We have an integrator who wants to put a robot host into one customer's visitor centre, and I think others will follow. They need a full-size walking service humanoid: it greets people, talks and listens, shows a little information, walks guests to a room and hands over a tray or a parcel. Plan for 50 a year. It should be 1.7 m tall and 55 kg, and no more than 600 mm wide with its arms down. The forearm should stay under 85 mm thick, so it still reads as an arm. It carries 2 kg in each hand and reaches at least 600 mm from shoulder to fingertips.

It works indoors on hard floors, at about 2 km/h, and goes straight up and down 1 in 12 entrance ramps. Keep it on 24 V. Budget 220 W average and two hours between charges, from an ordinary 230 V socket. The site network is wired, on RJ45. The installers hang it from a hoist with M8 eye bolts, and they want the switch and sockets reachable without tools. A person walking behind must be able to stop it. That stop has to work even if one contact has failed, and the computer must stay on. Visitors will touch it, so keep fingers out of the gears.

I'd like a build cost around €70,000 and at most €50,000 of tooling up front, because the integrator will want the look changed for later customers. We have a normal prototype and small-series shop: sheet metal, machining, printing, welding, paint and electronics assembly. There are suppliers nearby for castings, mouldings, extrusions, plating, heat treatment and gears.

## Design

**What the job asks of the joints**

I size for 59 kg: the robot plus 2 kg in each hand. Link masses are estimates until parts are weighed.

- Arm held level: 2 kg × 9.81 × 0.54 m to the palm, plus a 4.5 kg arm centred 0.28 m out, is 23 N m at the shoulder.
- Load at the front edge of one foot plate, 153 mm ahead of the ankle: 59 × 9.81 × 0.153 = 89 N m.
- One leg, knee bent 33°, knee 111 mm ahead of the ankle: 59 × 9.81 × 0.111 = 64 N m.
- One leg, sideways: (39.4 kg × 0.084 m + 9.8 kg × 0.168 m) × 9.81 = 49 N m at hip roll.

The tasks lead to 44 driven axes: neck 2, waist 2, seven in each arm, four in each leg and nine in each hand.

**Legs: where to put the motors**

| Option | For | Against |
|---|---|---|
| Rotary gear module on each joint | Same family as the arms | The ankle needs size 20: 96 mm across its flange, 91 mm long, at the fastest end of the leg |
| Screw actuators along the bones | Slim joints, weight carried higher, one actuator for all eight axes | Torque varies with angle |
| Six axes a leg | Turns and cross slopes | Four more actuators, each over 0.6 kg in bought parts alone |

I take four axes a leg with screw actuators. One design, 400 a year, also serves the cost aim.

A 0.5 N m motor on a 2 mm lead at 85 % gives 0.5 × 2π / 0.002 × 0.85 = 1,330 N lasting. Peak is 2,800 N.

- **Hip:** two actuators side by side push one lever, 66 mm behind the pitch axis and 24 mm either side of the roll axis. Together they give 175 N m in pitch; with one pushing and the other pulling they give 64 N m in roll. The axes cross in a small steel cross, 16 mm apart in height.
- **Knee:** the lever is 41 mm at 33° of bend, so 55 N m lasting and 115 N m peak. The 64 N m case lasts only part of a step.
- **Ankle:** a 31 mm lever gives 41 N m lasting and 87 N m peak.

At 2 km/h the hip swings at 0.56 / 0.846 = 0.66 rad/s, or 38°/s, in stance. The actuator allows 145°/s.

Two radial 4 mm dowels at each actuator seam take the thrust. At peak that is 1,400 N each, or 111 MPa in shear.

**An elbow inside 85 mm**

A size 14 module with its end cap is 82.5 mm long. Laid across the elbow, with a 6 mm cheek and two 2 mm covers, it makes 92.5 mm: too thick. So it lies along the upper arm and turns the elbow through a 2:1 bevel pair. Shoulder roll uses the same drive.

The pair is rated 26 N m lasting and 50 N m peak. At a mean wheel radius of 21.5 mm the teeth carry 26 / 0.0215 = 1,210 N. A printed guard closes the elbow's mesh, and a hood covers the shoulder's from above.

Shoulder pitch uses size 17, with 35 N m lasting. The waist uses two size 20 modules, with 64 N m lasting and 120 N m peak.

**Shoulder width and the torso box**

From the midline outward: 5 mm for screw heads and plugs, an 80 mm pitch module, an 82.5 mm roll module and 30.5 mm of bevel drive. That puts each shoulder 198 mm out. With the caps, the robot is 482 mm wide.

The frame is a bolted box of 8 and 10 mm aluminium plates, with 3 mm equipment plates in front and behind. A casting would need a pattern and still need its bearing seats machined. The side plates stand 128 mm apart, and the 125 mm battery fits between them.

The pelvis is a 12 mm steel plate. Aluminium would need about 17 mm for equal bending stiffness.

**Hands that carry their own drives**

Tendons from the forearm would have to cross a moving wrist, and the forearm is already full of roll and wrist drives. Instead, five small screw drives sit in the hand and bend the digits, with links moving the outer joints. Four servos spread two fingers and move the thumb. A bridge gives the spreading fingers a second bearing.

**Materials and processes at 50 a year**

There are 56 different nylon pieces, nearly all of them covers. Moulding them would leave under €900 a tool, so they are printed. A new look then costs no tooling.

| Pieces | Material | Process and what it asks |
|---|---|---|
| Leg frames, forks, knuckles, finger bones | 7075-T6 | Milled; open pockets, rounded corners |
| Pelvis, waist post, hip crosses, foot plates | C45 | Milled, nickel plated |
| Actuator guides, caps, push rods | C45 | Turned; plated, rods hard chromed to run in a bush |
| Module housings and arm sockets | 6061-T6 | Turned; seats bored in line |
| Module rotor shafts | 303 stainless | Turned; non-magnetic beside the encoder magnets |
| Axles | 42CrMo4 | Turned, circlip groove |
| Torso plates | 6061-T6 | Milled or laser cut |
| Head frame, port bracket | 5052-H32 | Laser cut and bent; takes a 3 mm inside radius |
| Finger links | 304 stainless | Laser cut, holes reamed |
| Covers | PA12 | Powder printed, sanded, painted; 2 to 3 mm walls on most |
| Windows and lamps | Clear resin | Printed, polished |

The torso shells are split at 1,245 mm height, lapped and bonded, so each piece fits a common printing chamber.

**Power, stopping and cooling**

Two hours at 220 W is 440 Wh. A 25.6 V, 25 Ah iron phosphate pack holds 640 Wh, which leaves room for ageing. The 10 A charger needs at least 2.5 hours.

The stop button is on the back, 1,256 mm up. Each of its two contacts feeds one of two contactors in series, so either alone cuts the drives and drops the brakes. The computer is fed ahead of the contactors and stays on.

Each limb's branch carries 24 V and CAN FD, with slack at each joint. Two 7 m³/h fans cool the 40 W computer: 40 / (0.0039 × 1.2 × 1,005) = 9 K of air rise at the fans' rated flow.

Bought in are the motors, gear sets, bearings, roller screws, brakes, cameras, laser scanner, foot force sensors, display and computer.

**Building and reaching things again**

Legs are built aside and hung on the pelvis. Waist, torso frame and battery follow, then the shoulder drives, the other electrics, torso covers, neck and head, and last the arms from the shoulder down. Each arm cover slides on before the next joint blocks it.

The main switch, mains inlet and RJ45 socket sit behind a magnetic hatch. Two M8 posts pass through the collar for the hoist.

**Check against the brief**

| Target | Verdict |
|---|---|
| 1.7 m tall | Met: 1,700 mm |
| 55 kg | Estimated at 55 kg; to be confirmed on scales |
| Width up to 600 mm | Met: 482 mm |
| Forearm under 85 mm | Met: 74 mm |
| Reach 600 mm | Met: 705 mm |
| 2 kg a hand | Met at the shoulder with the load centred at the palm: 23 N m against 26 at shoulder roll. Grip, and trays centred further out, to be tested |
| 2 km/h, 1 in 12 ramps | Hip speed suffices in stance, and ±25° of ankle covers 16° of shin lean plus the ramp's 4.8°; the swinging leg's joint speeds are to be worked out, and walking to be tested |
| 24 V, two hours at 220 W | Met: 2.9 h from a new pack; the average draw is to be tested |
| 230 V, RJ45, M8, access without tools | Met, except that the M8 posts' strength isn't shown. The hoist needs a wide spreader so that its slings clear the head: the posts are 112 mm apart, the head 182 mm wide. The slings then pull the posts outward, so their bending must be worked out, or rated lifting posts fitted, before release |
| Stop with one failed contact, computer on | Met by the circuit as drawn; to be checked again, one contact at a time, once the delay is fitted |
| Fingers out of gears | Met at the elbow: the widest gap into the mesh, between the guard and the wheel's back edge, is about 3 mm. Missed at the shoulder: with the arm raised, a gap opens underneath between hood and cap, and needs a further guard before release |
| Greeting, talking, showing information | Equipment fitted; to be tested |
| €70,000 build, €50,000 tooling | Not costed, so both limits are open until parts, labour and tooling are added up before release; printed covers, plate frame and one leg actuator serve it |

The model doesn't yet have the further shoulder guard, the forearm roll brake with its room, or the stop delay. The trade-offs I accept, except where a change is due before release:

- With no hip yaw or ankle roll, turning means small, slipping steps, and cross slopes are poor. Whether that is enough to walk guests to a room is still open: the torque to slip a loaded foot must be worked out and turning tried on a hard floor, or hip yaw added.
- Leg levers shorten by up to 47 % at the ends of travel, and hip pitch and roll share the same two actuators. With both hands full, peak ankle torque holds the load 150 mm ahead, just short of the plate's edge, so the controller must keep it closer in.
- The hem meets a thigh or the pelvis at 21° of waist pitch, 37° of waist yaw or 56° of hip pitch. The feet meet at 5° of inward hip roll. Software must keep them apart.
- Bowing 21° with both loaded arms held level takes about (19 × 0.09 + 2 × 0.22 + 9 × 0.42 + 4 × 0.68) × 9.81 = 85 N m at the waist, for torso, head, arms and load. That is above its lasting 64, so it is a short move or one held on the brake.
- The neck has no brake. A full 35° nod needs roughly 1.8 N m against 1.6 lasting, so it must be brief, and the head can sink after a stop. Forearm roll has no brake either, so an off-centre load can tip. It must get one before release, with room made for it in the forearm.
- A stop in mid-step locks the legs, and the robot may fall. Before release, either contact must cut the drives only after a short fixed delay, proved on the hoist, in which the controller halts the arms and puts the lifted foot down.
- The finger links make the tip travel about twice as far as the knuckle alone would, which roughly halves the tip force.
- Changing the battery means removing at least the front covers and the equipment plate.

design.py (build123d, millimetres) builds the pieces and their assembly, and ends with product, the parts list, where each made piece names the folder of its shop programs. Part 1 of 5:

FILE: design.py
"""Full-size service humanoid, 1700 mm, 55 kg, 44 driven axes. It faces -y; its left is +x."""
import math
from bisect import bisect
from contextlib import contextmanager
from functools import cache, wraps
from itertools import accumulate
from types import SimpleNamespace as Sizes

from build123d import *


# ---------------------------------------------------------------- skeleton, standing straight
SHOULDER_X, SHOULDER_Z = 198, 1355
ELBOW_Z = 1065
WRIST_Z, WRIST_DROP = 872, 8  # the side-to-side axis, and the bending axis below it
HIP_X, HIP_Z, HIP_DROP = 84, 862, 16  # the roll axis, and the pitch axis below it
KNEE_Y, KNEE_Z = 10, 495
ANKLE_Y, ANKLE_Z = 13, 92
WAIST_Z = 966  # pitch axis
NECK_Z = 1457  # pitch axis
SIDES = {"left": 1, "right": -1}

POSE = {"left shoulder pitch": 38, "left shoulder roll": 7, "left arm yaw": -104, "left elbow": 63, "left forearm roll": 15, "left wrist yaw": -4, "left wrist pitch": 0,
        "right shoulder pitch": 3, "right shoulder roll": 1, "right arm yaw": 75, "right elbow": 93, "right forearm roll": 88, "right wrist yaw": 8, "right wrist pitch": 0}

# ---------------------------------------------------------------- fits and screws
WALL = 3  # printed covers
SEAM, BOND = 0.6, 0.15  # between covers that come apart; glue line round a bonded trim
SLIP, SEAT_PRESS = 0.03, 0.015  # off the shaft for a pilot; off the bore for a bearing or dowel
LEAD_IN = 0.4
PITCH = {2: 0.4, 2.5: 0.45, 3: 0.5, 4: 0.7, 5: 0.8, 6: 1, 8: 1.25}  # every thread in metal, rod ends and roller nuts too, goes together with threadlocker
CLEAR = {2: 2.4, 2.5: 2.9, 3: 3.4, 4: 4.5, 5: 5.5, 6: 6.6, 8: 9}
CAP_HEAD = {2: (3.8, 2, 1.5), 2.5: (4.5, 2.5, 2), 3: (5.5, 3, 2.5), 4: (7, 4, 3), 5: (8.5, 5, 4), 6: (10, 6, 5), 8: (13, 8, 6)}  # ISO 4762: across, high, key
BUTTON_HEAD = {2.5: (4.7, 1.5, 1.5), 3: (5.7, 1.65, 2), 4: (7.6, 2.2, 2.5)}  # ISO 7380
SUNK_HEAD = {3: (6.72, 1.86, 2), 4: (8.96, 2.48, 2.5), 5: (11.2, 3.1, 3)}  # ISO 10642
X, Y, Z = Vector(1, 0, 0), Vector(0, 1, 0), Vector(0, 0, 1)
ON_BASE = (Align.CENTER, Align.CENTER, Align.MIN)
THREADS, HOLES = [[]], [[]]


def piece(function):
    """A piece is built once for each of its sizes, and keeps the lists of its threads and holes."""
    @cache
    @wraps(function)
    def built(*sizes):
        THREADS.append([])
        HOLES.append([])
        part = function(*sizes)
        part.threads, part.holes = THREADS.pop(), HOLES.pop()
        return part
    return built


def rounded(vector):
    return [round(v, 4) + 0 for v in Vector(vector)]


# ---------------------------------------------------------------- features, for use inside BuildPart
def polar(r, degrees, z=0):
    return Vector(r * math.cos(math.radians(degrees)), r * math.sin(math.radians(degrees)), z)


def circle_of(pcd, count, z=0, start=0):
    return [polar(pcd / 2, start + 360 * k / count, z) for k in range(count)]


def facing(at, way):
    """A frame at that point whose z looks that way."""
    return Plane(origin=Vector(at), z_dir=Vector(way)).location


def outline(points, plane=Plane.XY, grow=0):
    """A sketch from corners (u, v) or (u, v, fillet radius), grown by that much all round."""
    with BuildSketch(plane) as sketch:
        Polygon(*[p[:2] for p in points], align=None)
        for u, v, r in [p for p in points if len(p) > 2 and p[2]]:
            fillet(sketch.vertices().sort_by_distance((u, v, 0))[0], r)
        if grow:
            offset(amount=grow, kind=Kind.INTERSECTION)
    return sketch.sketch


def both_sides(half):
    """A symmetric outline from its corners at u > 0."""
    return [*half, *[(-p[0], *p[1:]) for p in half[::-1] if p[0]]]


def prism(points, axis, start, end, mode=Mode.ADD, grow=0):
    """The outline extruded along that axis; its corners are (y, z) along x, (x, z) along y and (x, y) along z."""
    plane, way = {"x": (Plane.YZ.offset(start), X), "y": (Plane.XZ.offset(-start), Y), "z": (Plane.XY.offset(start), Z)}[axis]
    return extrude(outline(points, plane, grow), end - start, dir=way, mode=mode)


def turn(profile, mode=Mode.ADD, at=Location()):
    """Revolves corners (diameter, z) or (diameter, z, chamfer) about z."""
    corners = []
    for before, here, after in zip([profile[-1], *profile], profile, [*profile[1:], profile[0]]):
        p, q, r = (Vector(c[0] / 2, 0, c[1]) for c in (before, here, after))
        corners += [q + (p - q).normalized() * here[2], q + (r - q).normalized() * here[2]] if len(here) > 2 else [q]
    return revolve(Face(Wire.make_polygon(corners)).moved(at), Axis.Z.located(at), mode=mode)


def block(xs, ys, zs, mode=Mode.ADD):
    with Locations((sum(xs) / 2, sum(ys) / 2, sum(zs) / 2)):
        return Box(abs(xs[1] - xs[0]), abs(ys[1] - ys[0]), abs(zs[1] - zs[0]), mode=mode)


def posts(points, way, d, length, mode=Mode.ADD):
    with Locations(*[facing(p, way) for p in points]):
        return Cylinder(d / 2, length, align=ON_BASE, mode=mode)


def sink(points, way, profile):
    """Cuts a stepped hole, corners (diameter, depth), at each point."""
    tool = Solid.revolve(Face(Wire.make_polygon([(d / 2, 0, z) for d, z in [(0, profile[0][1]), *profile, (0, profile[-1][1])][:len(profile) + 1 + bool(profile[-1][0])]])), 360, Axis.Z)
    with Locations(*[facing(p, way) for p in points]):
        add(tool, mode=Mode.SUBTRACT)


def note(points, way, d, depth, **more):
    """Enters holes in the hole table of the piece that is being built."""
    HOLES[-1] += [{"at": rounded(p), "way": rounded(way), "d": d, "depth": depth, **more} for p in points]


def drilled(points, way, d, depth, bore=None):
    """Through holes; bore is a counterbore (diameter, depth)."""
    note(points, way, d, depth, bore=bore)
    sink(points, way, [(bore[0], -1), bore, (d, bore[1]), (d, depth)] if bore else [(d, -1), (d, depth)])


def blind(points, way, d, depth):
    note(points, way, d, depth, blind=True)
    sink(points, way, [(d, -1), (d, depth), (0, depth + 0.3 * d)])


def thread(start, way, m, length, male=False, pitch=None):
    """Notes a thread of the piece that is being built; it is drawn plain."""
    THREADS[-1].append({"male": male, "d": m, "pitch": pitch or PITCH[m], "from": rounded(start), "to": rounded(Vector(start) + way * length)})


def tapped(points, way, m, depth, through=False):
    """Threaded holes; blind ones have the tap drill's run-out and point."""
    core, deep = round(m - PITCH[m], 2), depth + 2.5 * PITCH[m]
    sink(points, way, [(m, -0.2), (m, depth + 0.2)] if through else [(m, -0.2), (m, depth), (core, depth), (core, deep), (0, deep + 0.3 * core)])
    note(points, way, core, depth if through else deep, blind=not through, tap=m, tap_depth=depth)
    for p in points:
        thread(p, way, m, depth)


def countersunk(points, way, m, depth):
    d = SUNK_HEAD[m][0] + 0.1
    note(points, way, CLEAR[m], depth, countersink=d)
    sink(points, way, [(d + 1, -0.5), (CLEAR[m], (d - CLEAR[m]) / 2), (CLEAR[m], depth)])


def ring(outer, inner, z0, z1, edge=0, mode=Mode.ADD):
    broken = (edge,) if edge else ()
    return turn([(inner, z0), (outer, z0, *broken), (outer, z1, *broken), (inner, z1)], mode)


def hexagon(flats, z0, z1, mode=Mode.ADD):
    with BuildSketch(Plane.XY.offset(z0)) as sketch:
        RegularPolygon(flats / 2, 6, major_radius=False)
    return extrude(sketch.sketch, z1 - z0, dir=Z, mode=mode)


def rectangle(us, vs, r=0):
    return [(us[0], vs[0], r), (us[1], vs[0], r), (us[1], vs[1], r), (us[0], vs[1], r)]


def handed(left, side):
    """The left piece, or for side -1 its mirror image."""
    if side > 0:
        return left
    for entry in THREADS[-1] + HOLES[-1]:
        entry.update({key: [-v[0], *v[1:]] for key, v in entry.items() if key in ("from", "to", "at", "way")})
    with BuildPart() as right:
        add(mirror(left, Plane.YZ, mode=Mode.PRIVATE))
    return right.part


# ---------------------------------------------------------------- sculpted bodies, from rows (z, half width, front y, back y, fullness in front, fullness behind)
def section(z, half, front, back, n_front, n_back):
    """Fullness 2 is an ellipse, 4 a rounded square."""
    mid, edges = (front + back) / 2, []
    for depth, power in ((back - mid, n_back), (front - mid, n_front)):
        turns = [k * math.pi / 400 for k in range(401)]
        fine = [Vector(half * math.copysign(abs(math.cos(t)) ** (2 / power), math.cos(t)), mid + depth * (abs(math.sin(t)) ** (2 / power) if 0 < k < 400 else 0), z) for k, t in enumerate(turns)]
        run = [0, *accumulate((b - a).length for a, b in zip(fine, fine[1:]))]
        spots = [(bisect(run, s := run[-1] * k / 12) - 1, s) for k in range(1, 12)]
        points = [fine[0], *(fine[i] + (fine[i + 1] - fine[i]) * ((s - run[i]) / (run[i + 1] - run[i])) for i, s in spots), fine[-1]]
        edges.append(Edge.make_spline(points, [Y * math.copysign(run[-1] / 12, way * depth) for way in (1, -1)], parameters=list(range(13)), scale=False))
    return Wire(edges)


def even(rows, count):
    """Rows at even steps, on curves that pass through the given ones and never overshoot them."""
    steps = [math.hypot(b[0] - a[0], max(abs(v - u) for u, v in zip(a[1:4], b[1:4]))) for a, b in zip(rows, rows[1:])]
    rates = [[(v - u) / h for u, v in zip(a, b)] for a, b, h in zip(rows, rows[1:], steps)]
    slopes = [rates[0], *([2 * p * q / (p + q) if p * q > 0 else 0 for p, q in zip(a, b)] for a, b in zip(rates, rates[1:])), rates[-1]]
    out = []
    for i in range(count):
        s, k = i * sum(steps) / (count - 1), 0
        while k < len(steps) - 1 and s > steps[k]:
            s, k = s - steps[k], k + 1
        t, h = s / steps[k], steps[k]
        out.append(tuple((1 + 2 * t) * (1 - t) ** 2 * a + t * (1 - t) ** 2 * h * p + t * t * (3 - 2 * t) * b + t * t * (t - 1) * h * q for a, b, p, q in zip(rows[k], rows[k + 1], slopes[k], slopes[k + 1])))
    return out


def row_at(rows, z):
    k = min(max(bisect([r[0] for r in rows], z), 1), len(rows) - 1)
    a, b = rows[k - 1], rows[k]
    return tuple(u + (v - u) * (z - a[0]) / (b[0] - a[0]) for u, v in zip(a, b))


@cache
def body(rows, wall=0, shut=""):
    """The smooth solid through the rows or, with a wall, the room inside it (a negative wall grows it). shut names the ends, "top" or "bottom", that the wall closes."""
    count = min(max(round((rows[-1][0] - rows[0][0]) / 20), 14), 26) + 6 * bool(shut)
    if wall:
        fine = even(rows, 300)
        low, high = rows[0][0] + (wall if "bottom" in shut else -1), rows[-1][0] - (wall if "top" in shut else -1)
        inner = []
        for z in [low, *[r[0] for r in even(rows, 2 * count) if low + 1 < r[0] < high - 1], high]:
            near = [(row_at(fine, z + wall * math.sin(t)), wall * math.cos(t)) for t in (k * math.pi / 16 for k in range(-8, 9))]
            least, most = (min, max) if wall > 0 else (max, min)
            inner.append((z, least(r[1] - w for r, w in near), most(r[2] + w for r, w in near), least(r[3] - w for r, w in near), *row_at(fine, z)[4:]))
        rows = inner
    return Solid.make_loft([section(*r) for r in even(rows, count)])


@cache
def shell(rows, wall=WALL, shut=""):
    with BuildPart() as skin:
        add(body(rows))
        add(body(rows, wall, shut), mode=Mode.SUBTRACT)
    return skin.part


def patch(points, axis, start, end, grow=0):
    """The prism by which a panel or trim is cut from a skin."""
    with BuildPart() as cutter:
        prism(points, axis, start, end, grow=grow)
    return cutter.part


LEDGE = 4  # a trim lies on a ledge of half the wall


def window(rows, cutter, wall=WALL, shut="", gap=BOND):
    """Cuts a trim's window from a cover, and leaves the ledge round it. cutter gives the trim's prism, grown by a size."""
    add(cutter(-LEDGE), mode=Mode.SUBTRACT)
    add(cutter(gap) - body(rows, wall / 2, shut), mode=Mode.SUBTRACT)


def trim(rows, cutter, wall=WALL, shut="", gap=BOND):
    """The trim for that window, with the lip that lies on the ledge."""
    add(shell(rows, wall, shut))
    add(cutter(0), mode=Mode.INTERSECT)
    add(body(rows, wall / 2 - BOND, shut) - cutter(-LEDGE - gap), mode=Mode.SUBTRACT)


def groove(rows, cutter, wall=WALL, shut=""):
    """Cuts a seam or a flute, half the wall deep."""
    add(cutter - body(rows, wall / 2, shut), mode=Mode.SUBTRACT)


def bosses(rows, points, way, d, length=150, wall=WALL, shut=""):
    """Posts that start at the points inside a cover, run that way and end in its wall."""
    with BuildPart() as inside:
        for p, w in zip(points, way if isinstance(way, list) else [way] * len(points)):
            posts([p], w, d, length)
        add(body(rows, wall / 2, shut), mode=Mode.INTERSECT)
    return inside.part


WELL_FLOOR, WELL_BOSS = 2.5, 10  # a cover's screw sits at the bottom of a well


def wells(points, ways, m=3, floor=WELL_FLOOR):
    for p, w in zip(points, ways):
        sink([p], w, [(CLEAR[m], -0.5), (CLEAR[m], floor), (CAP_HEAD[m][0] + 1, floor), (CAP_HEAD[m][0] + 1, 90)])


# ================================================================ BOOK-KEEPING: pieces, places, joints and the order of assembly
KINDS, AT, BODIES = {}, {}, {"pelvis": []}
JOINS, JOINTS, LOOPS, COUPLES, DRIVES, CABLES, TOOLS = [], [], [], [], [], [], []
STEPS = [[]]
PLUGS, FRAMES = {}, {}  # where cables end: (body, frame whose z is the way out); the frames in which cables' ways are given
AL6061, AL7075, AL5052, C45, STEEL, BRONZE = "aluminium 6061-T6", "aluminium 7075-T6", "aluminium 5052-H32", "steel C45", "alloy steel 42CrMo4", "phosphor bronze"
STAINLESS, NON_MAGNETIC = "stainless steel 304", "stainless steel 303"
WHITE, GREY, DARK, BRIGHT, PLATED = "#f1f1f1 paint", "#7f8184 paint", "#38393b paint", "aluminium", "nickel"


def made(name, material, finish, make, *sizes):
    KINDS.setdefault(name, Sizes(make=make, sizes=sizes, entry={"folder": name.lower().replace(" ", "_").replace(".", "_"), "material": material, "finish": finish}))
    return name


def printed(name, finish, make, *sizes):
    return made(name, "PA12", finish, make, *sizes)


def bought(name, sold_as, make, *sizes, **more):
    KINDS.setdefault(name, Sizes(make=make, sizes=sizes, entry={"bought": sold_as, **more}))
    return name


def toward(frame, way):
    return rounded(Plane(frame).from_local_coords(Vector(way)) - frame.position)


def spot(frame, point=(0, 0, 0)):
    return rounded(Plane(frame).from_local_coords(Vector(point)))


def copy_of(kind, on, at):
    AT.setdefault(kind, []).append(at)
    BODIES.setdefault(on, []).append(name := f"{kind}-{len(AT[kind])}")
    return name


def step(names, frame=None, way=None):
    """One step of assembly. way is where the copies come from, in that frame: a direction, a whole move, or a list of moves from their place outward."""
    if isinstance(way, list):
        how = {"path": [toward(frame, w) for w in way]}
    else:
        how = {} if way is None else {"from": toward(frame, Vector(way).normalized()), "travel": round(Vector(way).length) if Vector(way).length > 2 else None}
    STEPS[-1].append({"put": names, **how})


def put(kind, on, at, way=None, **joins):
    """Places one copy on a body, as a step of its own; glue=other or press=other joins it."""
    step([name := copy_of(kind, on, at)], at, way)
    JOINS.extend([name, other, how] for how, others in joins.items() for other in ([others] if isinstance(others, str) else others))
    return name


@contextmanager
def group(name, frame=None, way=None):
    """What is built aside, then goes in as one."""
    STEPS.append([])
    yield
    steps = STEPS.pop()
    STEPS[-1].append({"group": name, "steps": steps})
    step(["@" + name], frame, way)


def with_travel(steps, corners):
    """Where no travel is given, a piece comes from as far off as it is long. Gives the corners of all that the steps put."""
    everything = []
    for one in steps:
        if "group" in one:
            corners["@" + one["group"]] = with_travel(one["steps"], corners)
            continue
        everything += [c for name in one["put"] for c in corners[name]]
        if one.get("travel", 0) is None:
            along = [Vector(one["from"]).dot(c) for c in corners[one["put"][0]]]
            one["travel"] = math.ceil(max(along) - min(along)) + 3
    return everything


def corners_of_copies():
    boxes = {name: kind.make(*kind.sizes).bounding_box(optimal=False) for name, kind in KINDS.items()}
    return {f"{name}-{k}": [Vector(spot(at, (x, y, z))) for x in (b.min.X, b.max.X) for y in (b.min.Y, b.max.Y) for z in (b.min.Z, b.max.Z)] for name, b in boxes.items() for k, at in enumerate(AT[name], 1)}


def hinge(name, on, moves, frame, at=(0, 0, 0), axis=Z, span=None, kind="hinge", **more):
    drawn = POSE.get(name, 0)
    JOINTS.append({"name": name, "type": kind, "on": on, "moves": moves, "at": spot(frame, at), "axis": toward(frame, axis), **({"range": [v - drawn for v in span]} if span else {}), **more})


def swung(name, at, axis):
    return Pos(at) * Location((0, 0, 0), Vector(axis), POSE.get(name, 0)) * Pos(-Vector(at))


def loop(first, second, frame, at=(0, 0, 0), axis=Z, **more):
    LOOPS.append({"between": [first, second], "at": spot(frame, at), "axis": toward(frame, axis), **more})


def drive(joint, by, rated, peak, speed, brake=False, **more):
    DRIVES.append({"joint": joint, "by": by, "rated": rated, "peak": peak, "speed": speed, "brake": brake, **more})


def aimed(start, end, across):
    """A frame at start whose z looks at end and whose x lies across."""
    way = (Vector(end) - Vector(start)).normalized()
    return Plane(origin=Vector(start), x_dir=Vector(across) - way * Vector(across).dot(way), z_dir=way).location


# ================================================================ STANDARD PARTS
@piece
def make_screw(standard, m, length):
    across, high, key = {"ISO4762": CAP_HEAD, "ISO7380": BUTTON_HEAD, "ISO10642": SUNK_HEAD}[standard][m]
    head = {"ISO4762": [(m, 0), (across, 0), (across, high, 0.1 * m), (0, high)], "ISO7380": [(m, 0), (across, 0), (across, 0.2 * high), (0.8 * across, 0.68 * high), (0.5 * across, high), (0, high)],
            "ISO10642": [(m, -high), (across, 0), (0, 0)]}[standard]
    with BuildPart() as screw:
        turn([(0, -length), (m, -length, 0.1 * m), *head])
        hexagon(key, head[-1][1] - 0.6 * high, head[-1][1], Mode.SUBTRACT)
    return screw.part


def screws(standard, m, length, on, frame, points, way, moves=None):
    """Screws whose heads bear at the points and whose shanks run that way (or each its own way)."""
    kind = bought({"ISO4762": "Cap screw", "ISO7380": "Button screw", "ISO10642": "Countersunk screw"}[standard] + f" M{m}x{length}", f"{standard} M{m}x{length}", make_screw, standard, m, length)
    if isinstance(way, list):
        return [put(kind, on, frame * facing(p, -w), Z) for p, w in zip(points, way)]
    step(names := [copy_of(kind, on, frame * facing(p, -way)) for p in points], frame, moves or -way)
    return names


def cap_screws(*details):
    return screws("ISO4762", *details)


def button_screws(*details):
    return screws("ISO7380", *details)


def sunk_screws(*details):
    return screws("ISO10642", *details)


@piece
def make_set_screw(m, length):
    with BuildPart() as screw:
        turn([(0, -length), (m, -length, 0.12 * m), (m, 0), (0, 0)])
        hexagon(m / 2, -0.4 * m, 0, Mode.SUBTRACT)
    return screw.part


def set_screw(m, on, frame, tip, way):
    """Its point bears at tip."""
    put(bought(f"Set screw M{m}x{m}", f"ISO4026 M{m}x{m}", make_set_screw, m, m), on, frame * facing(Vector(tip) - way * m, -way), Z)


@piece
def make_ring(outer, inner, high):
    """Shims, spacers, magnets, pins and the rings of bearings."""
    with BuildPart() as part:
        ring(outer, inner, 0, high, min(0.2, high / 4, (outer - inner) / 8))
    return part.part


BEARINGS = {"MR85": (5, 8, 2.5), "685": (5, 11, 5), "688": (8, 16, 5), "30/8": (8, 22, 11)}  # bore, outside, width


def bearing(number, inner_on, outer_on, at, way):
    bore, outside, width = BEARINGS[number]
    odd = {"MR85": "ball bearing MR85ZZ, 5 x 8 x 2.5", "30/8": "double row angular contact ball bearing 30/8, 8 x 22 x 11, 5.2 kN"}
    sold, more = odd.get(number, "BEARING " + number), {"material": "bearing steel", "finish": "bright steel"} if number in odd else {}
    name, land = "Bearing " + number.replace("/", " "), 0.16 * (outside - bore)
    names = [copy_of(bought(name + " inner ring", sold, make_ring, round(bore + 2 * land, 1), bore, width, **more), inner_on, at),
             copy_of(bought(name + " outer ring", sold, make_ring, outside, round(bore + 2 * land + 0.2, 1), width, **more), outer_on, at)]
    step(names, at, way)
    return names


def spacer(outer, inner, high, on, at, way, **joins):
    thin = high <= 2
    name = f"{'Shim' if thin else 'Spacer'} {inner:g}x{high:g}"
    return put(bought(name, f"{'shim ring DIN 988' if thin else 'spacer sleeve'} {inner:g} x {outer:g} x {high:g}", make_ring, outer, inner + 0.1, high, material="steel", finish="bright steel"), on, at, way, **joins)


SEAM_DOWEL = 8  # length of the dowels that lock one sleeve in another; their holes are reamed through both at assembly


def dowels(d, long, on, frame, points, ways, seats):
    """Pressed in that way until their ends are at the points."""
    kind = bought(f"Dowel {d}x{long}", f"hardened dowel pin ISO 8734, {d} m6 x {long}", make_ring, d + 0.008, 0, long, material="steel", finish="bright steel")
    for p, w in zip(points, ways):
        put(kind, on, frame * facing(p, w), -Z, press=seats)


def dowel_holes(points, ways, d, depth, through=True):
    for p, w in zip(points, ways):
        (drilled if through else blind)([p], w, d - SEAT_PRESS, depth)


CIRCLIPS = {5: (4.8, 0.6), 8: (7.6, 0.8), 10: (9.6, 1), 12: (11.5, 1)}  # DIN 471: groove, thickness
AXLE_HEAD, AXLE_TIP = 2, 1.4


@piece
def make_circlip(d):
    groove, thick = CIRCLIPS[d]
    with BuildPart() as clip:
        ring(1.22 * d + 0.6, groove, 0, thick)
        block((groove / 2 + 0.3, 0.62 * d + 1.4), (-0.24 * d, 0.24 * d), (0, thick))
        block((0, d), (-0.3, 0.3), (0, thick), Mode.SUBTRACT)
    return clip.part


@piece
def make_axle(d, grip):
    """A headed pin with a DIN 471 groove; the head bears on z = 0."""
    groove, thick = CIRCLIPS[d]
    shank, end = d - 0.02, grip + thick + 0.2
    with BuildPart() as axle:
        turn([(0, -AXLE_HEAD), (d + 3.5, -AXLE_HEAD, LEAD_IN), (d + 3.5, 0), (shank, 0), (shank, grip + 0.1), (groove, grip + 0.1), (groove, end), (shank, end), (shank, end + AXLE_TIP, LEAD_IN), (0, end + AXLE_TIP)])
    return axle.part


def axle(d, grip, on, frame, centre, way):
    """An axle through a fork that is grip wide, pushed in that way, and its circlip."""
    at = frame * facing(Vector(centre) - way * grip / 2, way)
    name = put(made(f"Axle {d}x{grip}", STEEL, "blackened steel", make_axle, d, grip), on, at, -Z)
    groove, thick = CIRCLIPS[d]
    put(bought(f"Circlip {d}", f"shaft circlip DIN 471 {d} x {thick}, groove {groove} x {thick + 0.1:.1f}", make_circlip, d, material="spring steel", finish="blackened steel", flexible=True), on, at * Pos(0, 0, grip + 0.15), Z)
    return name


@piece
def make_flanged_bush(bore, long):
    with BuildPart() as bush:
        turn([(bore + 0.04, -1), (bore + 8, -1), (bore + 8, 0), (bore + 2, 0), (bore + 2, long - 1, 0.3), (bore + 0.04, long - 1)])
    return bush.part


def flanged_bush(bore, long, on, at, seat):
    return put(bought(f"Flanged bush {bore}", f"PTFE-lined plain bearing with collar, bore {bore}, {bore + 2} outside, {long} long", make_flanged_bush, bore, long, material="steel, bronze and PTFE lined", finish="bronze"), on, at, -Z, press=seat)


@piece
def make_grommet(d, thick):
    with BuildPart() as grommet:
        turn([(d - 3, -1, 0.4), (d + 3, -1), (d + 3, 0), (d, 0), (d, thick), (d + 3, thick), (d + 3, thick + 1), (d - 3, thick + 1, 0.4)])
    return grommet.part


def grommets(d, thick, on, points, way):
    for p in points:
        put(bought(f"Grommet {d}x{thick}", f"split rubber grommet for a {d} mm hole, {thick} mm groove", make_grommet, d, thick, material="rubber", finish="black rubber", flexible=True), on, facing(p, way), -Z)


# ================================================================ WHAT ALL DRIVES SHARE: frameless motor, brake, driver board
MOTORS = {"40x8": Sizes(od=40, stack=8, end=3.6, gap=25.5, bore=17, rim=1.5, slots=12, torque=0.1, grams=(42, 22)),
          "40x40": Sizes(od=40, stack=40, end=3.6, gap=25.5, bore=17, rim=1.5, slots=12, torque=0.5, grams=(195, 80)),
          "50x8": Sizes(od=50, stack=8, end=4, gap=35, bore=26, rim=1.6, slots=18, torque=0.25, grams=(84, 32)),
          "60x10": Sizes(od=60, stack=10, end=4.5, gap=43, bore=33, rim=1.8, slots=18, torque=0.5, grams=(140, 55)),
          "70x10": Sizes(od=70, stack=10, end=5, gap=51, bore=40, rim=2, slots=18, torque=0.75, grams=(190, 74))}
AIR_GAP, MAGNET_OVER = 0.5, 2
BRAKES = {38: Sizes(pcd=32, torque=0.35, grams=(58, 7)), 52: Sizes(pcd=45, torque=1, grams=(120, 13))}  # by diameter, which is the driver board's too
TWIN_BRAKE = Sizes(high=14, torque=0.8, grams=(90, 12))  # 38 across, with two discs, in the legs
BRAKE_HIGH, BOARD_LIFT, BOARD = 9, 4, 1.6  # the board stands on the brake's three posts
BOARD_SCREW, BRIDGE_Y = 2.5, -11.2  # the row of power transistors lies at this y
BUS_PLUGS, PLUG_INSET, MOTOR_PAD_INSET, BRAKE_PADS = {"in": 30, "out": 150}, 4, 2.6, 233  # angles on the driver board, and distances from its edge
LEAD_HOLES = Sizes(pitch=3.4, d=1.7)  # a leg actuator's lead is soldered in, and plugged at its other end


@piece
def make_stator(size):
    m = MOTORS[size]
    coil_out, coil_in = m.od - 2 * m.rim, m.gap + 2.6
    with BuildPart() as stator:
        turn([(m.gap, 0), (coil_in, 0), (coil_in, -m.end, 1), (coil_out, -m.end, 1), (coil_out, 0), (m.od, 0), (m.od, m.stack), (coil_out, m.stack),
              (coil_out, m.stack + m.end, 1), (coil_in, m.stack + m.end, 1), (coil_in, m.stack), (m.gap, m.stack)])
        for z in (-m.end, m.stack + m.end):
            with Locations((0, 0, z)), PolarLocations((coil_out + coil_in) / 4, m.slots):
                Box(8, 0.8, 1.5 * m.end, mode=Mode.SUBTRACT)  # between the coils
    return stator.part


def motor_half(size, half):
    m, sold = MOTORS[size], f"frameless torque motor {size.replace('x', ' x ')}, bore {MOTORS[size].bore}, {MOTORS[size].torque} N m, 24 V winding"
    if half == "stator":
        return bought(f"Stator {size}", sold, make_stator, size, material="laminated silicon steel and copper", finish="copper", grams=m.grams[0])
    return bought(f"Rotor {size}", sold, make_ring, m.gap - 2 * AIR_GAP, m.bore, m.stack + 2 * MAGNET_OVER, material="steel ring with neodymium magnets", finish="nickel", grams=m.grams[1])


@piece
def make_brake_body(d, high):
    """Flange, armature and coil, with three posts for the driver board."""
    holes, coil = circle_of(BRAKES[d].pcd, 3, start=90), high - 5.2
    with BuildPart() as brake:
        turn([(14, 0), (d, 0), (d, high, 0.5), (12, high), (12, coil), (BRAKES[d].pcd - 6, coil), (BRAKES[d].pcd - 6, 1.2), (14, 1.2)])
        posts(holes, Z, 4.6, high + BOARD_LIFT)
        drilled(holes, Z, 2.7, 20)
        block((-2, 2), (-d, 2 - BRAKES[d].pcd / 2), (0, high), Mode.SUBTRACT)  # passes the motor's leads
    return brake.part


@piece
def make_brake_disc(d, bore, high):
    with BuildPart() as disc:
        turn([(bore, 0.2), (11, 0.2), (11, 1.3), (BRAKES[d].pcd - 7, 1.3), (BRAKES[d].pcd - 7, high - 5.3), (11, high - 5.3), (11, high - 1), (bore, high - 1)])
        block((bore / 2 - 0.5, bore / 2 + 0.2), (-3, 3), (0.2, high - 1))  # drives by the shaft's flat
    return disc.part


@piece
def make_driver_board(d, soldered=False):
    with BuildPart() as board:
        Cylinder(d / 2, BOARD, align=ON_BASE)
        drilled(circle_of(BRAKES[d].pcd, 3, start=90), Z, 2.7, 3)
        if soldered:
            posts([polar(d / 2 - PLUG_INSET, BUS_PLUGS["in"]) + polar(s * LEAD_HOLES.pitch / 2, BUS_PLUGS["in"] + 90) for s in (1, -1)], Z, LEAD_HOLES.d, BOARD, Mode.SUBTRACT)
    return board.part


def brake(d, bore, on, rotor, at, twin=False):
    b, high = (TWIN_BRAKE, TWIN_BRAKE.high) if twin else (BRAKES[d], BRAKE_HIGH)
    sold = f"{'twin-disc' if twin else 'slim'} spring-applied brake {b.torque} N m, 24 V, {d} x {high}, bore {bore}"
    step([copy_of(bought(f"Brake {d} body bore {bore}", sold, make_brake_body, d, high, material="steel", finish="zinc steel", grams=b.grams[0]), on, at),
          copy_of(bought(f"Brake {d} disc bore {bore}", sold, make_brake_disc, d, bore, high, material="steel hub, lined disc", finish="black linings", grams=b.grams[1]), rotor, at)], at, Z)


def cable_holes(d, z, across):
    for angle in BUS_PLUGS.values():
        drilled([polar(d / 2, angle, z)], -polar(1, angle), across, 6)


def driver_board(name, d, on, at, screw, leads, winding, braked=True, leg=False):
    """The board with its bus plugs, and the leads from the winding, which lies that far under it at that radius, and from the brake."""
    put(made("Leg driver board" if leg else f"Driver board {d}", "FR4", "green", make_driver_board, d, leg), on, at, Z)
    cap_screws(BOARD_SCREW, screw, on, at, circle_of(BRAKES[d].pcd, 3, BOARD, 90), -Z)
    PLUGS.update({f"{name} {which}": (on, at * facing(polar(d / 2 - PLUG_INSET, angle, BOARD + (2.6 if leg else 2.1)), polar(1, angle))) for which, angle in BUS_PLUGS.items()})
    lead = lambda thick, *points: CABLES.append({"d": thick, "finish": "red plastic", "through": [[on, spot(at, p), toward(at, Z)] for p in points]})
    lead(2.4, polar(leads, 270, -winding), polar(leads, 270, -winding + 6.5), polar(min(leads, d / 2 - MOTOR_PAD_INSET), 270))
    if braked:
        lead(1.2, polar(d / 2 - MOTOR_PAD_INSET - 1, BRAKE_PADS, -BOARD_LIFT), polar(d / 2 - MOTOR_PAD_INSET - 1, BRAKE_PADS))


def radial(d, z, count=4, start=45):
    """Places and ways of screws that point at the axis."""
    return circle_of(d, count, z, start), [-p for p in circle_of(2, count, 0, start)]


# ================================================================ SKIN
TORSO = ((866, 146, -78, 115, 3, 2.7), (930, 143, -93, 120, 3, 2.7), (1000, 137, -102, 116, 3, 2.7), (1070, 133, -106, 111, 3, 2.8), (1150, 136, -111, 111, 3, 2.9), (1220, 142, -117, 115, 3, 3),
         (1285, 145, -120, 117, 3.2, 3.2), (1345, 133, -115, 108, 3.5, 3.5), (1385, 123, -101, 93, 3.6, 3.6), (1412, 115, -77, 70, 3.6, 3.6), (1430, 102, -44, 40, 3.4, 3.4), (1438, 78, -16, 14, 3, 3))
HEAD = ((1466, 30, -98, 10, 2.2, 2.2), (1480, 48, -112, 42, 2.2, 2.4), (1510, 66, -123, 61, 2.2, 2.7), (1545, 80, -127, 74, 2.25, 2.8), (1572, 86, -125, 81, 2.4, 2.7), (1605, 88, -117, 86, 2.7, 2.5),
        (1640, 87, -115, 84, 2.7, 2.4), (1665, 81, -107, 74, 2.5, 2.3), (1685, 62, -82, 54, 2.3, 2.2), (1696, 36, -50, 30, 2.1, 2.1), (1700, 10, -20, 4, 2, 2))
THIGH = ((466, 45, -64, 44, 2.9, 3.4), (500, 49, -69, 50, 2.9, 3.4), (550, 54, -76, 61, 2.8, 3.5), (620, 60, -82, 77, 2.7, 3.5), (710, 62, -83, 96, 2.7, 3.5), (790, 61, -78, 108, 2.9, 3.6), (868, 57, -70, 113, 3.2, 3.6))
SHIN = ((94, 27, -15, 54, 3.2, 3.2), (135, 30, -21, 57, 3, 3), (200, 39, -32, 61, 2.7, 2.8), (290, 43, -41, 65, 2.6, 2.8), (380, 41, -47, 58, 2.7, 2.9), (432, 40, -50, 53, 2.9, 3), (465, 43, -59, 51, 2.9, 3), (502, 48, -67, 50, 2.9, 3))
SHOE = ((5, 46, -154, 90, 3.2, 2), (14, 46, -152, 89, 3.2, 2), (24, 44, -135, 84, 3, 2.1), (36, 39, -92, 76, 2.6, 2.3), (50, 33, -54, 67, 2.4, 2.6), (68, 29, -30, 58, 2.7, 3), (96, 27, -16, 52, 3.4, 3.2))
# the arm's covers, about the arm's own axis
CAP = ((1306, 42, -44, 44, 2.4, 2.4), (1335, 43, -45, 45, 2.6, 2.6), (1362, 42, -44, 44, 2.8, 2.8), (1382, 36, -36, 36, 2.8, 2.8), (1394, 25, -22, 22, 2.6, 2.6), (1399, 10, -8, 8, 2.4, 2.4))
UPPER_ARM = ((1088, 39, -41, 41, 2.2, 2.2), (1120, 36, -39, 39, 2.2, 2.2), (1165, 35, -38, 38, 2.2, 2.2), (1240, 39, -42, 42, 2.3, 2.3), (1304, 42, -44, 44, 2.4, 2.4))
FOREARM = ((979, 34, -35, 35, 2.2, 2.2), (1025, 35, -37, 37, 2.3, 2.3), (1065, 35, -35, 35, 2.5, 2.5), (1082, 33, -29, 29, 2.6, 2.6), (1093, 27, -17, 17, 2.6, 2.6), (1097, 18, -6, 6, 2.4, 2.4))
WRIST = ((876, 23, -28.2, 28.2, 2.7, 2.7), (884, 24, -29, 29, 2.7, 2.7), (915, 29, -32, 32, 2.5, 2.5), (950, 33, -34, 34, 2.3, 2.3), (978, 34, -35, 35, 2.2, 2.2))
ARM_WALL = 2

# panels of the torso, seen from the front
FAR = 200
HEM = [(-FAR, 930), (-76, 930, 14), (-46, 870, 16), (46, 870, 16), (76, 930, 14), (FAR, 930), (FAR, 850), (-FAR, 850)]  # what is cut away below
HEM_BAND = [(-79, 944), (-68, 944, 10), (-38, 885, 12), (38, 885, 12), (68, 944, 10), (79, 944), (79, 860), (-79, 860)]
WAIST_PANEL = [(79.2, 900), (79.2, 1020, 300), (96, 1115, 70), (140, 1156), (FAR, 1156), (FAR, 900)]
VENTS = [[(FAR, top), (134, top), (x + lean, top - drop, 60), (x, 985, 0), (x + 3, 985), (x + lean + 4, top - drop - 6, 50), (134, top - 10), (FAR, top - 10)]
         for top, x, lean, drop in ((1126, 86, 9, 42), (1094, 96, 7, 34), (1064, 106, 5, 26))]
VENT_LINER = [(80, 978), (80, 1020, 300), (93, 1104, 60), (124, 1131), (FAR, 1131), (FAR, 1051), (124, 1051), (110, 1026, 25), (108, 978)]
VENT_GAP, LINER_POSTS = 4, [(94, 998), (104, 1070)]
HATCH = [(FAR, 1042), (134, 1042), (120, 1022, 25), (117, 946), (FAR, 946)]  # a seam on both sides; on the left it opens
COLLAR = [(-82, 1445), (-52, 1378, 62), (52, 1378, 62), (82, 1445)]
CHEST_PANEL = [(-92, 1450), (-76, 1200, 30), (76, 1200, 30), (92, 1450)]
BACK_PANEL = [(-92, 1450), (-75, 1213, 30), (75, 1213, 30), (92, 1450)]
ARMHOLE, ARM_RING = (54, 54), (78, 68)  # half axes along y and z, about the shoulder
BONDED_AT = 1245  # the shells are longer than the printer: lapped, bonded, filled and painted here
DISPLAY, DISPLAY_Z = (118, 72), 1264
CAMERA_WINDOW, CAMERA_Z = (90, 30), 1336
STOP_Z, STOP_HEAD = 1256, 64

# the thigh and shin, seen from the side
THIGH_TOP = [(-120, 823), (-56, 823, 20), (-32, 862, 18), (82, 862, 16), (101, 823, 10), (150, 823), (150, 900), (-120, 900)]
THIGH_CUFF = [(-120, 783), (-52, 783, 22), (-27, 850, 16), (72, 850, 20), (92, 783, 16), (150, 783), (150, 900), (-120, 900)]
THIGH_END = [(-120, 546), (-66, 546, 10), (-40, 503, 36), (16, 497, 10), (30, 538, 24), (70, 553), (120, 553), (120, 450), (-120, 450)]
KNEE_UPPER = [(-37, 546, 6), (-50, 503), (-20, 472, 22), (20, 472, 22), (50, 503), (37, 546, 6)]  # from the front
KNEE_LOWER = [(-50, 500), (-30, 434, 14), (30, 434, 14), (50, 500), (21, 469.5, 24), (-21, 469.5, 24)]
SHIN_TOP = [(-120, 434), (-44, 434, 10), (-30, 460, 14), (12, 460, 16), (24, 434, 20), (120, 428), (120, 520), (-120, 520)]
CALF = [(90, 388), (50, 384, 30), (13, 356, 40), (13, 250, 90), (52, 194, 10), (90, 186)]
ANKLE_CUFF = [(-60, 135), (-12, 135, 6), (1, 110, 8), (30, 110, 8), (46, 135, 6), (90, 135), (90, 80), (-60, 80)]
SHIN_END = [(-60, 116), (-12, 116, 6), (2, 102, 10), (27, 102, 10), (44, 118, 6), (90, 118), (90, 80), (-60, 80)]
INSTEP = [(-86, 28), (-22, 55, 40), (16, 66, 50), (90, 42), (90, 110), (-86, 110)]
SHOE_TOP = [(-60, 82), (-13, 82, 4), (-5, 93, 4), (27, 93, 4), (35, 76, 6), (90, 76), (90, 110), (-60, 110)]
INSTEP_PLAN = both_sides([(20, -66, 19), (34, -10, 60), (34, 30, 30), (19, 70, 17)])  # from above
SOLE, TOE_OUT = 5, 4

# the head
BAND = [(-150, 1686), (-10, 1647, 400), (110, 1596), (110, 1585), (-10, 1634, 400), (-70, 1643, 100), (-150, 1643)]  # from the side
JAW = [(-130, 1450), (-92, 1462), (-60, 1494, 30), (0, 1507, 100), (110, 1512), (110, 1450)]
PEAK = ((1584, 90, -126, 89, 2.6, 2.5), (1615, 91, -133, 89, 2.6, 2.5), (1644, 91, -139, 87, 2.8, 2.4), (1660, 88, -132, 81, 2.8, 2.4), (1672, 82, -120, 73, 2.6, 2.3), (1684, 69, -100, 60, 2.4, 2.2))
GOGGLES = ((1566, 85, -128, 60, 3.2, 2.7), (1600, 89, -125, 60, 3.3, 2.7), (1646, 88, -121, 60, 3, 2.7))
GOGGLE_FRAME = [(-150, 1569), (-84, 1569, 12), (-66, 1626, 16), (-36, 1643), (-150, 1647)]  # from the side
VISOR = both_sides([(0, 1582, 300), (66, 1587, 8), (67, 1626, 8), (0, 1631, 300)])
NOSE = [(-15, 1567), (-4, 1540, 3), (4, 1540, 3), (15, 1567)]
MOUTH = both_sides([(21, 1500, 13), (27, 1520, 6), (0, 1519)])
EAR, EAR_Z = (76, 58, 48), 1575  # boss, lamp ring, disc

# ================================================================ LEG ACTUATOR: planetary roller screw 8 x 2, along z from the rear ball
# 0.5 N m at 85 % gives 1330 N lasting, and 2800 N at peak; 5000 rpm give 167 mm/s; the brake holds 2500 N.
ACT = Sizes(od=45, cap=19, floor=26, wall=(52, 60), step=63, stack=64.6, spigot=(110, 126), bearing=112.1, guide=25, bore=20, bush=(254, 266), nut=(125, 151), collar=167, rod=16, rod_end=268,
            key=163.5, stroke=86, screw=8, lead=2, shortest=287, cap_screws=56.5, guide_screws=118, guide_start=60, dowel=4, motor="40x40")
ROD_END = Sizes(bore=8, ball=19, neck=11, wide=20, eye=27, thick=7, shoulder=14, stud=12, nut=4)
STROKE_SENSOR = Sizes(wide=12, top=17.5, channel=(6.4, 15.4), beyond=8)  # it covers the key's slot, and reads a magnet on the key


@piece
def make_rod_end_eye():
    r = ROD_END
    with BuildPart() as eye:
        posts([(-r.thick / 2, 0, 0)], X, r.eye, r.thick)
        turn([(0, 9), (7, 9), (10, r.shoulder - 1.5), (10, r.shoulder), (8, r.shoulder), (8, r.shoulder + r.stud, 0.6), (0, r.shoulder + r.stud)])
        Sphere(r.ball / 2 + 0.05, rotation=(0, 90, 0), mode=Mode.SUBTRACT)
        thread((0, 0, r.shoulder), Z, 8, r.stud, male=True)
    return eye.part


@piece
def make_rod_end_ball():
    r = ROD_END
    with BuildPart() as ball:
        Sphere(r.ball / 2, rotation=(0, 90, 0))
        posts([(-r.wide / 2, 0, 0)], X, r.neck, r.wide)
        drilled([(-r.wide / 2, 0, 0)], X, r.bore, r.wide + 1)
    return ball.part


@piece
def make_actuator_cap():
    a = ACT
    with BuildPart() as cap:
        turn([(0, a.cap), (20, a.cap), (a.od, a.floor - 2), (a.od, a.step, LEAD_IN), (40, a.step, LEAD_IN), (40, a.floor), (0, a.floor)])
        tapped([(0, 0, a.cap)], Z, 8, a.floor - a.cap, through=True)
        for p, w in zip(*radial(a.od, a.cap_screws)):
            drilled([p], w, CLEAR[3], 4)
        dowel_holes(*radial(a.od, a.cap_screws, 2, 0), a.dowel, 4)
        cable_holes(a.od, a.floor + 5.2, 10)
    return cap.part


@piece
def make_actuator_motor_housing():
    a, m = ACT, MOTORS[ACT.motor]
    with BuildPart() as housing:
        turn([(17, a.wall[0]), (40 - SLIP, a.wall[0], LEAD_IN), (40 - SLIP, a.step), (a.od, a.step), (a.od, a.spigot[1], LEAD_IN), (m.od + 0.05, a.spigot[1], LEAD_IN),
              (m.od + 0.05, a.stack), (m.od - 2.2, a.stack), (m.od - 2.2, a.wall[1]), (17, a.wall[1])])
        tapped(circle_of(BRAKES[38].pcd, 3, a.wall[0], 90), Z, BOARD_SCREW, a.wall[1] - a.wall[0], through=True)
        drilled([polar(16, 270, a.wall[0])], Z, 4, a.wall[1] - a.wall[0] + 1)  # motor leads
        for p, w in zip(*radial(40, a.cap_screws)):
            tapped([p], w, 3, 4.5)
        for p, w in zip(*radial(a.od, a.guide_screws, 4, a.guide_start)):
            drilled([p], w, CLEAR[3], 4)
        dowel_holes(*radial(40, a.cap_screws, 2, 0), a.dowel, SEAM_DOWEL - 1.5, False)
        dowel_holes(*radial(a.od, a.guide_screws, 2, 0), a.dowel, 4)
    return housing.part


@piece
def make_actuator_guide():
    a = ACT
    seat = a.bearing + BEARINGS["30/8"][2]
    with BuildPart() as guide:
        turn([(22, a.spigot[0], 0.3), (40, a.spigot[0], LEAD_IN), (40, a.spigot[1]), (a.od, a.spigot[1]), (a.od, a.spigot[1] + 2), (a.guide, a.spigot[1] + 7), (a.guide, a.bush[1], 1), (18, a.bush[1], LEAD_IN),
              (18, a.bush[0] + 0.6), (a.bore, a.bush[0]), (a.bore, seat), (22, seat), (22, a.bearing), (23, a.bearing), (23, a.bearing - 1.1), (22, a.bearing - 1.1)])  # DIN 472 groove
        for p, w in zip(*radial(40, a.guide_screws, 4, a.guide_start)):
            tapped([p], w, 3, 6.5)
        dowel_holes(*radial(40, a.guide_screws, 2, 0), a.dowel, SEAM_DOWEL - 1.5, False)
        with BuildSketch(Plane.YZ.offset(5)):
            with Locations((0, a.key + a.stroke / 2)):
                SlotCenterToCenter(a.stroke, 5.6, rotation=90)  # keeps the nut from turning, and ends its travel
        extrude(amount=10, mode=Mode.SUBTRACT)
    return guide.part


@piece
def make_push_rod():
    a = ACT
    with BuildPart() as rod:
        turn([(15, a.nut[1]), (a.bore - 0.2, a.nut[1], LEAD_IN), (a.bore - 0.2, a.collar, LEAD_IN), (a.rod - 0.02, a.collar), (a.rod - 0.02, a.rod_end, LEAD_IN), (8, a.rod_end), (8, a.rod_end - 12.9),
              (11, a.rod_end - 13.8), (11, a.nut[1] + 10.5), (14, a.nut[1] + 10.5), (14, a.nut[1] + 9), (15, a.nut[1] + 9)])
        thread((0, 0, a.nut[1]), Z, 15, 9, pitch=1)
        thread((0, 0, a.rod_end), -Z, 8, 12.9)
        tapped([((a.bore - 0.2) / 2, 0, a.key)], -X, 3, 4.6, through=True)
    return rod.part


@piece
def make_actuator_rotor_hub():
    m, z = MOTORS[ACT.motor], ACT.stack - MAGNET_OVER
    top = z + m.stack + 2 * MAGNET_OVER
    with BuildPart() as hub:
        turn([(8, z, 0.3), (m.bore - SLIP, z, 0.3), (m.bore - SLIP, top), (m.bore + 2, top), (m.bore + 2, top + 1.5), (12, top + 1.5), (12, ACT.bearing), (8, ACT.bearing, 0.3)])
    return hub.part


@piece
def make_roller_screw():
    a = ACT
    seat, tail, lock, end = a.bearing + BEARINGS["30/8"][2], a.wall[0] - TWIN_BRAKE.high, a.stack - 7.6, a.nut[1] + a.stroke + 2
    with BuildPart() as screw:
        turn([(0, tail), (6, tail), (6, lock), (8, lock, 0.5), (8, seat), (11, seat), (11, seat + 1.5), (a.screw, seat + 1.5), (a.screw, end, 1), (0, end)])
        block((-4, -2.5), (-4, 4), (tail, a.wall[0]), Mode.SUBTRACT)
        thread((0, 0, lock), Z, 8, 7, male=True, pitch=1)
    return screw.part


@piece
def make_roller_nut():
    (z0, z1), bore = ACT.nut, ACT.screw + 0.1
    with BuildPart() as nut:
        turn([(bore, z0), (19, z0, 0.5), (19, z1), (15, z1), (15, z1 + 7, 0.5), (bore, z1 + 7)])
        thread((0, 0, z1), Z, 15, 7, male=True, pitch=1)
    return nut.part


@piece
def make_stroke_sensor():
    s, (low, high) = STROKE_SENSOR, (ACT.key - STROKE_SENSOR.beyond, ACT.key + ACT.stroke + STROKE_SENSOR.beyond)
    with BuildPart() as sensor:
        prism([(9, -s.wide / 2), (s.top, -s.wide / 2, 1.5), (s.top, s.wide / 2, 1.5), (9, s.wide / 2)], "z", low, high)
        posts([(0, 0, low)], Z, ACT.guide + 0.1, high - low, Mode.SUBTRACT)
        block((0, s.channel[1]), (-s.channel[0] / 2, s.channel[0] / 2), (low + 3, high - 3), Mode.SUBTRACT)
    return sensor.part


@piece
def make_nut(m, flats, high):
    with BuildPart() as nut:
        hexagon(flats, 0, high)
        Hole(m / 2)
    return nut.part


@piece
def make_bore_circlip():
    with BuildPart() as clip:
        ring(23, 18.5, 0, 1)
        block((0, 20), (-2, 2), (0, 1), Mode.SUBTRACT)
    return clip.part


def rod_end(eye_on, ball_on, at, ball_at):
    """Screwed in, turned into line with the other eye, and locked."""
    sold = "high-misalignment rod end M8, male, bore 8, tilts 33 deg, 10 kN"
    step([copy_of(bought("Rod end eye", sold, make_rod_end_eye, material="alloy steel", finish="bright steel", grams=24), eye_on, at),
          copy_of(bought("Rod end ball", sold, make_rod_end_ball, material="bearing steel", finish="chrome", grams=20), ball_on, ball_at)], at, -Z)


def locked_rod_end(name, eye_on, ball_on, at, ball_at):
    with group(name, at, -Z):
        rod_end(eye_on, ball_on, at, ball_at)
        put(bought("Lock nut M8", "ISO4035 M8", make_nut, 8, 13, ROD_END.nut), eye_on, at * Pos(0, 0, ACT.cap - ROD_END.nut), Z)

def leg_actuator(name, on, moves, frame, rear, front, way, twist, spatial=False):
    """Between two points of the frame, twisted so that its lead has room; gives its stator and rotor."""
    a, m, tail = ACT, MOTORS[ACT.motor], TWIN_BRAKE.high
    line, out = frame * aimed(rear, front, X), (Vector(front) - Vector(rear)).length - a.shortest
    at = line * Rot(0, 0, twist)
    rod_at, back, key = at * Pos(0, 0, out), Rot(0, 180, 0) * Rot(0, 0, 180), Vector((a.bore - 0.2) / 2, 0, a.key)
    case, rod, rotor = name + " case", name + " rod", name + " rotor"
    sold = f"planetary roller screw and nut {a.screw} x {a.lead}, thread 114 long, 7 kN"
    with group(name, frame, way):
        guide = put(made("Actuator guide", C45, PLATED, make_actuator_guide), case, at)
        put(bought("Rod bush", "wrapped composite bush 16 x 18 x 10", make_ring, 18, 16.04, 10, material="steel, bronze and PTFE lined", finish="bronze"), case, at * Pos(0, 0, a.bush[1] - 10), Z, press=guide)
        with group(name + " screw", at, -Z):
            step([screw := copy_of(bought("Roller screw", sold, make_roller_screw, material="bearing steel", finish="bright steel", grams=76), rotor, at),
                  nut := copy_of(bought("Roller nut", sold, make_roller_nut, material="bearing steel", finish="grey steel", grams=50), rod, rod_at)])
            put(made("Push rod", C45, "chrome", make_push_rod), rod, rod_at, Z)
        put(bought("Stroke magnet", "MAGNET 5x2", make_ring, 5, 0, 2), rod, rod_at * facing(key + X * CAP_HEAD[3][1], X), Z, glue=cap_screws(3, 4, rod, rod_at, [key], -X))
        put(bought("Stroke sensor", "absolute magnetic linear position sensor, 90 mm, 3.3 V, analogue", make_stroke_sensor, material="plastic", finish="black plastic", grams=9), case, at, X, glue=guide)
        bearing("30/8", rotor, case, at * Pos(0, 0, a.bearing), -Z)
        put(bought("Bore circlip 22", "bore circlip DIN 472 22 x 1, groove 23 x 1.1", make_bore_circlip, material="spring steel", finish="blackened steel", flexible=True), case, at * Pos(0, 0, a.bearing - 1.02), -Z)
        with group(name + " rotor", at, -Z):
            hub = put(made("Actuator rotor hub", C45, "blackened steel", make_actuator_rotor_hub), rotor, at)
            magnets = put(motor_half(a.motor, "rotor"), rotor, at * Pos(0, 0, a.stack - MAGNET_OVER), -Z, glue=hub)
        put(bought("Lock nut M8x1", "ISO4035 M8x1", make_nut, 8, 13, 4), rotor, at * Pos(0, 0, a.stack - MAGNET_OVER - 4), -Z)
        with group(name + " stator", at, -Z):
            housing = put(made("Actuator motor housing", AL6061, BRIGHT, make_actuator_motor_housing), case, at)
            stator = put(motor_half(a.motor, "stator"), case, at * Pos(0, 0, a.stack), Z, glue=housing)
        button_screws(3, 8, case, at, *radial(a.od, a.guide_screws, 4, a.guide_start))
        dowels(a.dowel, SEAM_DOWEL, case, at, *radial(a.od, a.guide_screws, 2, 0), [housing, guide])
        rear_at = at * Pos(0, 0, a.wall[0]) * Rot(0, 180, 0)
        brake(38, 6, case, rotor, rear_at, True)
        put(bought("Encoder magnet 6", "MAGNET 6x2", make_ring, 6, 0, 2), rotor, rear_at * Pos(0, 0, tail), Z, glue=screw)
        driver_board(name, 38, case, rear_at * Pos(0, 0, tail + BOARD_LIFT), 25, 16, a.stack - m.end - a.wall[0] + tail + BOARD_LIFT, leg=True)
        with group(name + " cap", at, -Z):
            cap = put(made("Actuator cap", C45, PLATED, make_actuator_cap), case, at)
            put(bought("Gap pad", "soft thermal gap pad 15 x 6 x 6, 6 W/mK, self-adhesive", make_unit, 15, 6, 5.3, (), material="filled silicone", finish="grey rubber", flexible=True),
                case, at * Pos(0, BRIDGE_Y, a.floor), Z * 40, glue=cap)  # leads the bridge's heat into the cap
        button_screws(3, 6, case, at, *radial(a.od, a.cap_screws))
        dowels(a.dowel, SEAM_DOWEL, case, at, *radial(a.od, a.cap_screws, 2, 0), [cap, housing])
        locked_rod_end(name + " rear end", case, on, line, frame * Pos(rear))
        locked_rod_end(name + " front end", rod, moves, line * Pos(0, 0, out + a.shortest) * back, frame * Pos(front))
    hinge(name + " swing", on, case, frame, rear, (Vector(front) - Vector(rear)).normalized() if spatial else X, (-12, 12), "ball" if spatial else "hinge")
    hinge(name + " stroke", case, rod, at, (0, 0, a.bush[0]), Z, (round(-out, 2), round(a.stroke - out, 2)), "slide")
    hinge(name + " motor", case, rotor, at, (0, 0, a.bearing))
    COUPLES.append({"follows": name + " motor", "drive": name + " stroke", "ratio": -360 / a.lead, "between": [screw, nut], "unit": True})
    loop(rod, moves, frame, front, X, **({"type": "ball"} if spatial else {}))
    FRAMES[case] = at
    PLUGS[name + " sensor"] = (case, at * facing((STROKE_SENSOR.top - 2, 2, a.key - STROKE_SENSOR.beyond), -Z))
    return [stator, magnets]


# ================================================================ LEG, about its own centre line
PITCH_Z = HIP_Z - HIP_DROP
PELVIS_Z = (902, 914)
HIP_LEVER, HIP_ANCHOR, HIP_SPREAD = (66, 842), (27, 534), 24  # (y, z) of the hip actuators' balls, and their x
KNEE_ANCHOR, KNEE_LEVER = (-40, 812), (KNEE_Y - 30, KNEE_Z + 30)
ANKLE_ANCHOR, ANKLE_LEVER = (22, 400), (ANKLE_Y + 31, ANKLE_Z)
THIGH_IN, THIGH_OUT, SHIN_OUT, ANKLE_TONGUE, LUG = 24, 31, 20, 14, HIP_SPREAD - ROD_END.wide / 2  # half widths
EYE_GAP, COLLAR_GAP = ROD_END.wide / 2 + 0.1, 1.1  # a fork's half gap round a ball, and its room for a bush's collar
HIP_CHEEK = (19.1, 27)
HIP_SCREWS = [(x, y) for x in (-18, 18) for y in (-18, 24)]
PELVIS_END, HIP_CAP = 26, Sizes(d=50, z=898, x=(30, 42), screws=(-9, 9))  # from the leg's centre line
THIGH_POSTS, SHIN_POSTS = [(-18, 600), (-18, 745)], [(-17, 385), (-7, 205)]
FOOT_PLATE = (SOLE, SOLE + 6)
FOOT_SCREWS = [(x, y) for x in (-12, 12) for y in (0, 30)]
FOOT_SENSOR = Sizes(y=15, d=66, hub=48, high=14, pcd=56, sunk=7)  # its rim is screwed to the foot plate, its hub to the fork
FORK_FOOT = FOOT_PLATE[1] + FOOT_SENSOR.high
LEG_BOARD = Sizes(half=29, z=(688, 758), gap=3, screws=[(x, z) for x in (-19, 19) for z in (693, 753)])  # behind the thigh's web
TRUNK_HOLES = Sizes(pitch=7, d=3, z=LEG_BOARD.z[1] - 5)  # the trunk lead is soldered in, and plugged at the power board
LEG_OUTLETS = {"hips": 708, "knee and ankle": 732}  # z of the sockets on both its edges
SHOE_SCREWS = [(0, -92), (-27, -44), (27, -44), (0, 64)]
SHOE_WALL = 2.5


def sideways(places, half):
    """Points on both side faces, and their ways outward."""
    return [Vector(s * half, y, z) for y, z in places for s in (1, -1)], [X * s for _ in places for s in (1, -1)]


def cross_hole(place, d, half=40):
    drilled([(-half, *place)], X, d, 2 * half)


@piece
def make_hip_bracket():
    """Hangs under the pelvis: the roll fork, and behind it the lever that both hip actuators push on."""
    top, (y, z), (inner, outer) = PELVIS_Z[0], HIP_LEVER, HIP_CHEEK
    with BuildPart() as bracket:
        prism([(-outer, top), (46, top, 6), (y + 14, z - 8.5, 8), (y - 8, z - 8.5, 8), (38, top - 18, 4), (outer, top - 18, 4), (outer, HIP_Z - 13, 3), (inner, HIP_Z - 13), (inner, top - 14, 4),
               (-inner, top - 14, 4), (-inner, HIP_Z - 13), (-outer, HIP_Z - 13, 3)], "x", 1.5 - LUG, LUG - 1.5)
        posts([(-LUG, y, z)], X, 12, 2 * LUG)  # the balls' seats
        block((-26, 26), (-outer, 32), (top - 10, top))
        drilled([(0, -outer, HIP_Z)], Y, 12, 2 * outer + 0.5)
        tapped([(-LUG, y, z)], X, 8, 2 * LUG, through=True)
        tapped([(u, v, top) for u, v in HIP_SCREWS], -Z, 5, 10, through=True)
    return bracket.part


@piece
def make_hip_cap():
    """The round cover on the end of the pelvis."""
    c, z = HIP_CAP, sum(PELVIS_Z) / 2
    with BuildPart() as cap:
        turn([(c.d - 4, c.x[0]), (c.d, c.x[0]), (c.d, c.x[1], 1.5), (0, c.x[1]), (0, c.x[1] - 2), (c.d - 4, c.x[1] - 2)], at=facing((0, 0, c.z), X))
        posts([(PELVIS_END, y, z) for y in c.screws], X, WELL_BOSS, c.x[1] - PELVIS_END - 1)
        wells([(PELVIS_END, y, z) for y in c.screws], [X, X])
    return cap.part


@piece
def make_hip_cross():
    half_x, half_y = THIGH_IN - 1.1, HIP_CHEEK[0] - 1.1
    with BuildPart() as cross:
        prism([(-half_y, HIP_Z + 12), (half_y, HIP_Z + 12), (half_y, HIP_Z - 12), (12, PITCH_Z - 12, 6), (-12, PITCH_Z - 12, 6), (-half_y, HIP_Z - 12)], "x", -half_x, half_x)
        prism(both_sides([(half_x, PITCH_Z - 13), (half_x, PITCH_Z + 11), (10, HIP_Z + 12, 6)]), "y", -20, 20, Mode.INTERSECT)
        drilled([(0, -half_y, HIP_Z)], Y, 14, 2 * half_y + 1)
        cross_hole((0, PITCH_Z), 14)
    return cross.part


@piece
def make_thigh_frame():
    """A channel, open to the front, that ends in the hip's and the knee's forks; two bosses in it hold the knee's actuator."""
    web, (y, z), boss = (-6, 0), HIP_ANCHOR, (KNEE_ANCHOR[1] - 11, KNEE_ANCHOR[1] + 10)
    with BuildPart() as frame:
        prism([(14, PITCH_Z + 14, 13), (-14, PITCH_Z + 14, 13), (-18, 832, 14), (-53, 822, 10), (-53, 798, 14), (-36, 767, 40), (-36, 512, 24), (-4, KNEE_Z - 17, 14), (27, KNEE_Z - 17, 15), (27, KNEE_Z + 6, 14),
               (web[1], 526, 20), (web[1], 800, 30), (14, 830, 20)], "x", -THIGH_OUT, THIGH_OUT)
        prism(both_sides([(THIGH_IN, 460), (THIGH_IN, boss[0], 5.5), (EYE_GAP, boss[0]), (EYE_GAP, boss[1]), (THIGH_IN, boss[1], 5.5), (THIGH_IN, 890)]), "y", -60, web[0], Mode.SUBTRACT)
        for half, ends in ((SHIN_OUT + COLLAR_GAP, (450, z - 15)), (THIGH_IN, (boss[1], 890))):
            prism(rectangle((-half, half), ends, 5.5), "y", -60, 40, Mode.SUBTRACT)
        prism([(web[0], z - 15), (y + 11, z - 15, 11), (y + 11, z + 11, 11), (web[1], z + 11, 4), (web[1], z + 20), (web[0], z + 20)], "x", -LUG, LUG)
        for low in (585, 660, 735):
            prism(rectangle((-14, 14), (low, low + 58), 10), "y", -10, 5, Mode.SUBTRACT)
        for place, d in (((0, PITCH_Z), 12), ((KNEE_Y, KNEE_Z), 12), (KNEE_ANCHOR, 8), (KNEE_LEVER, 14), *(((-21, h), 16) for h in (565, 635, 672, 709))):
            cross_hole(place, d)
        tapped([(-LUG, y, z)], X, 8, 2 * LUG, through=True)
        tapped([(u, web[1], v) for u, v in LEG_BOARD.screws], -Y, 3, web[1] - web[0], through=True)
        for p, w in zip(*sideways(THIGH_POSTS, THIGH_OUT)):
            tapped([p], -w, 3, THIGH_OUT - THIGH_IN, through=True)
    return frame.part
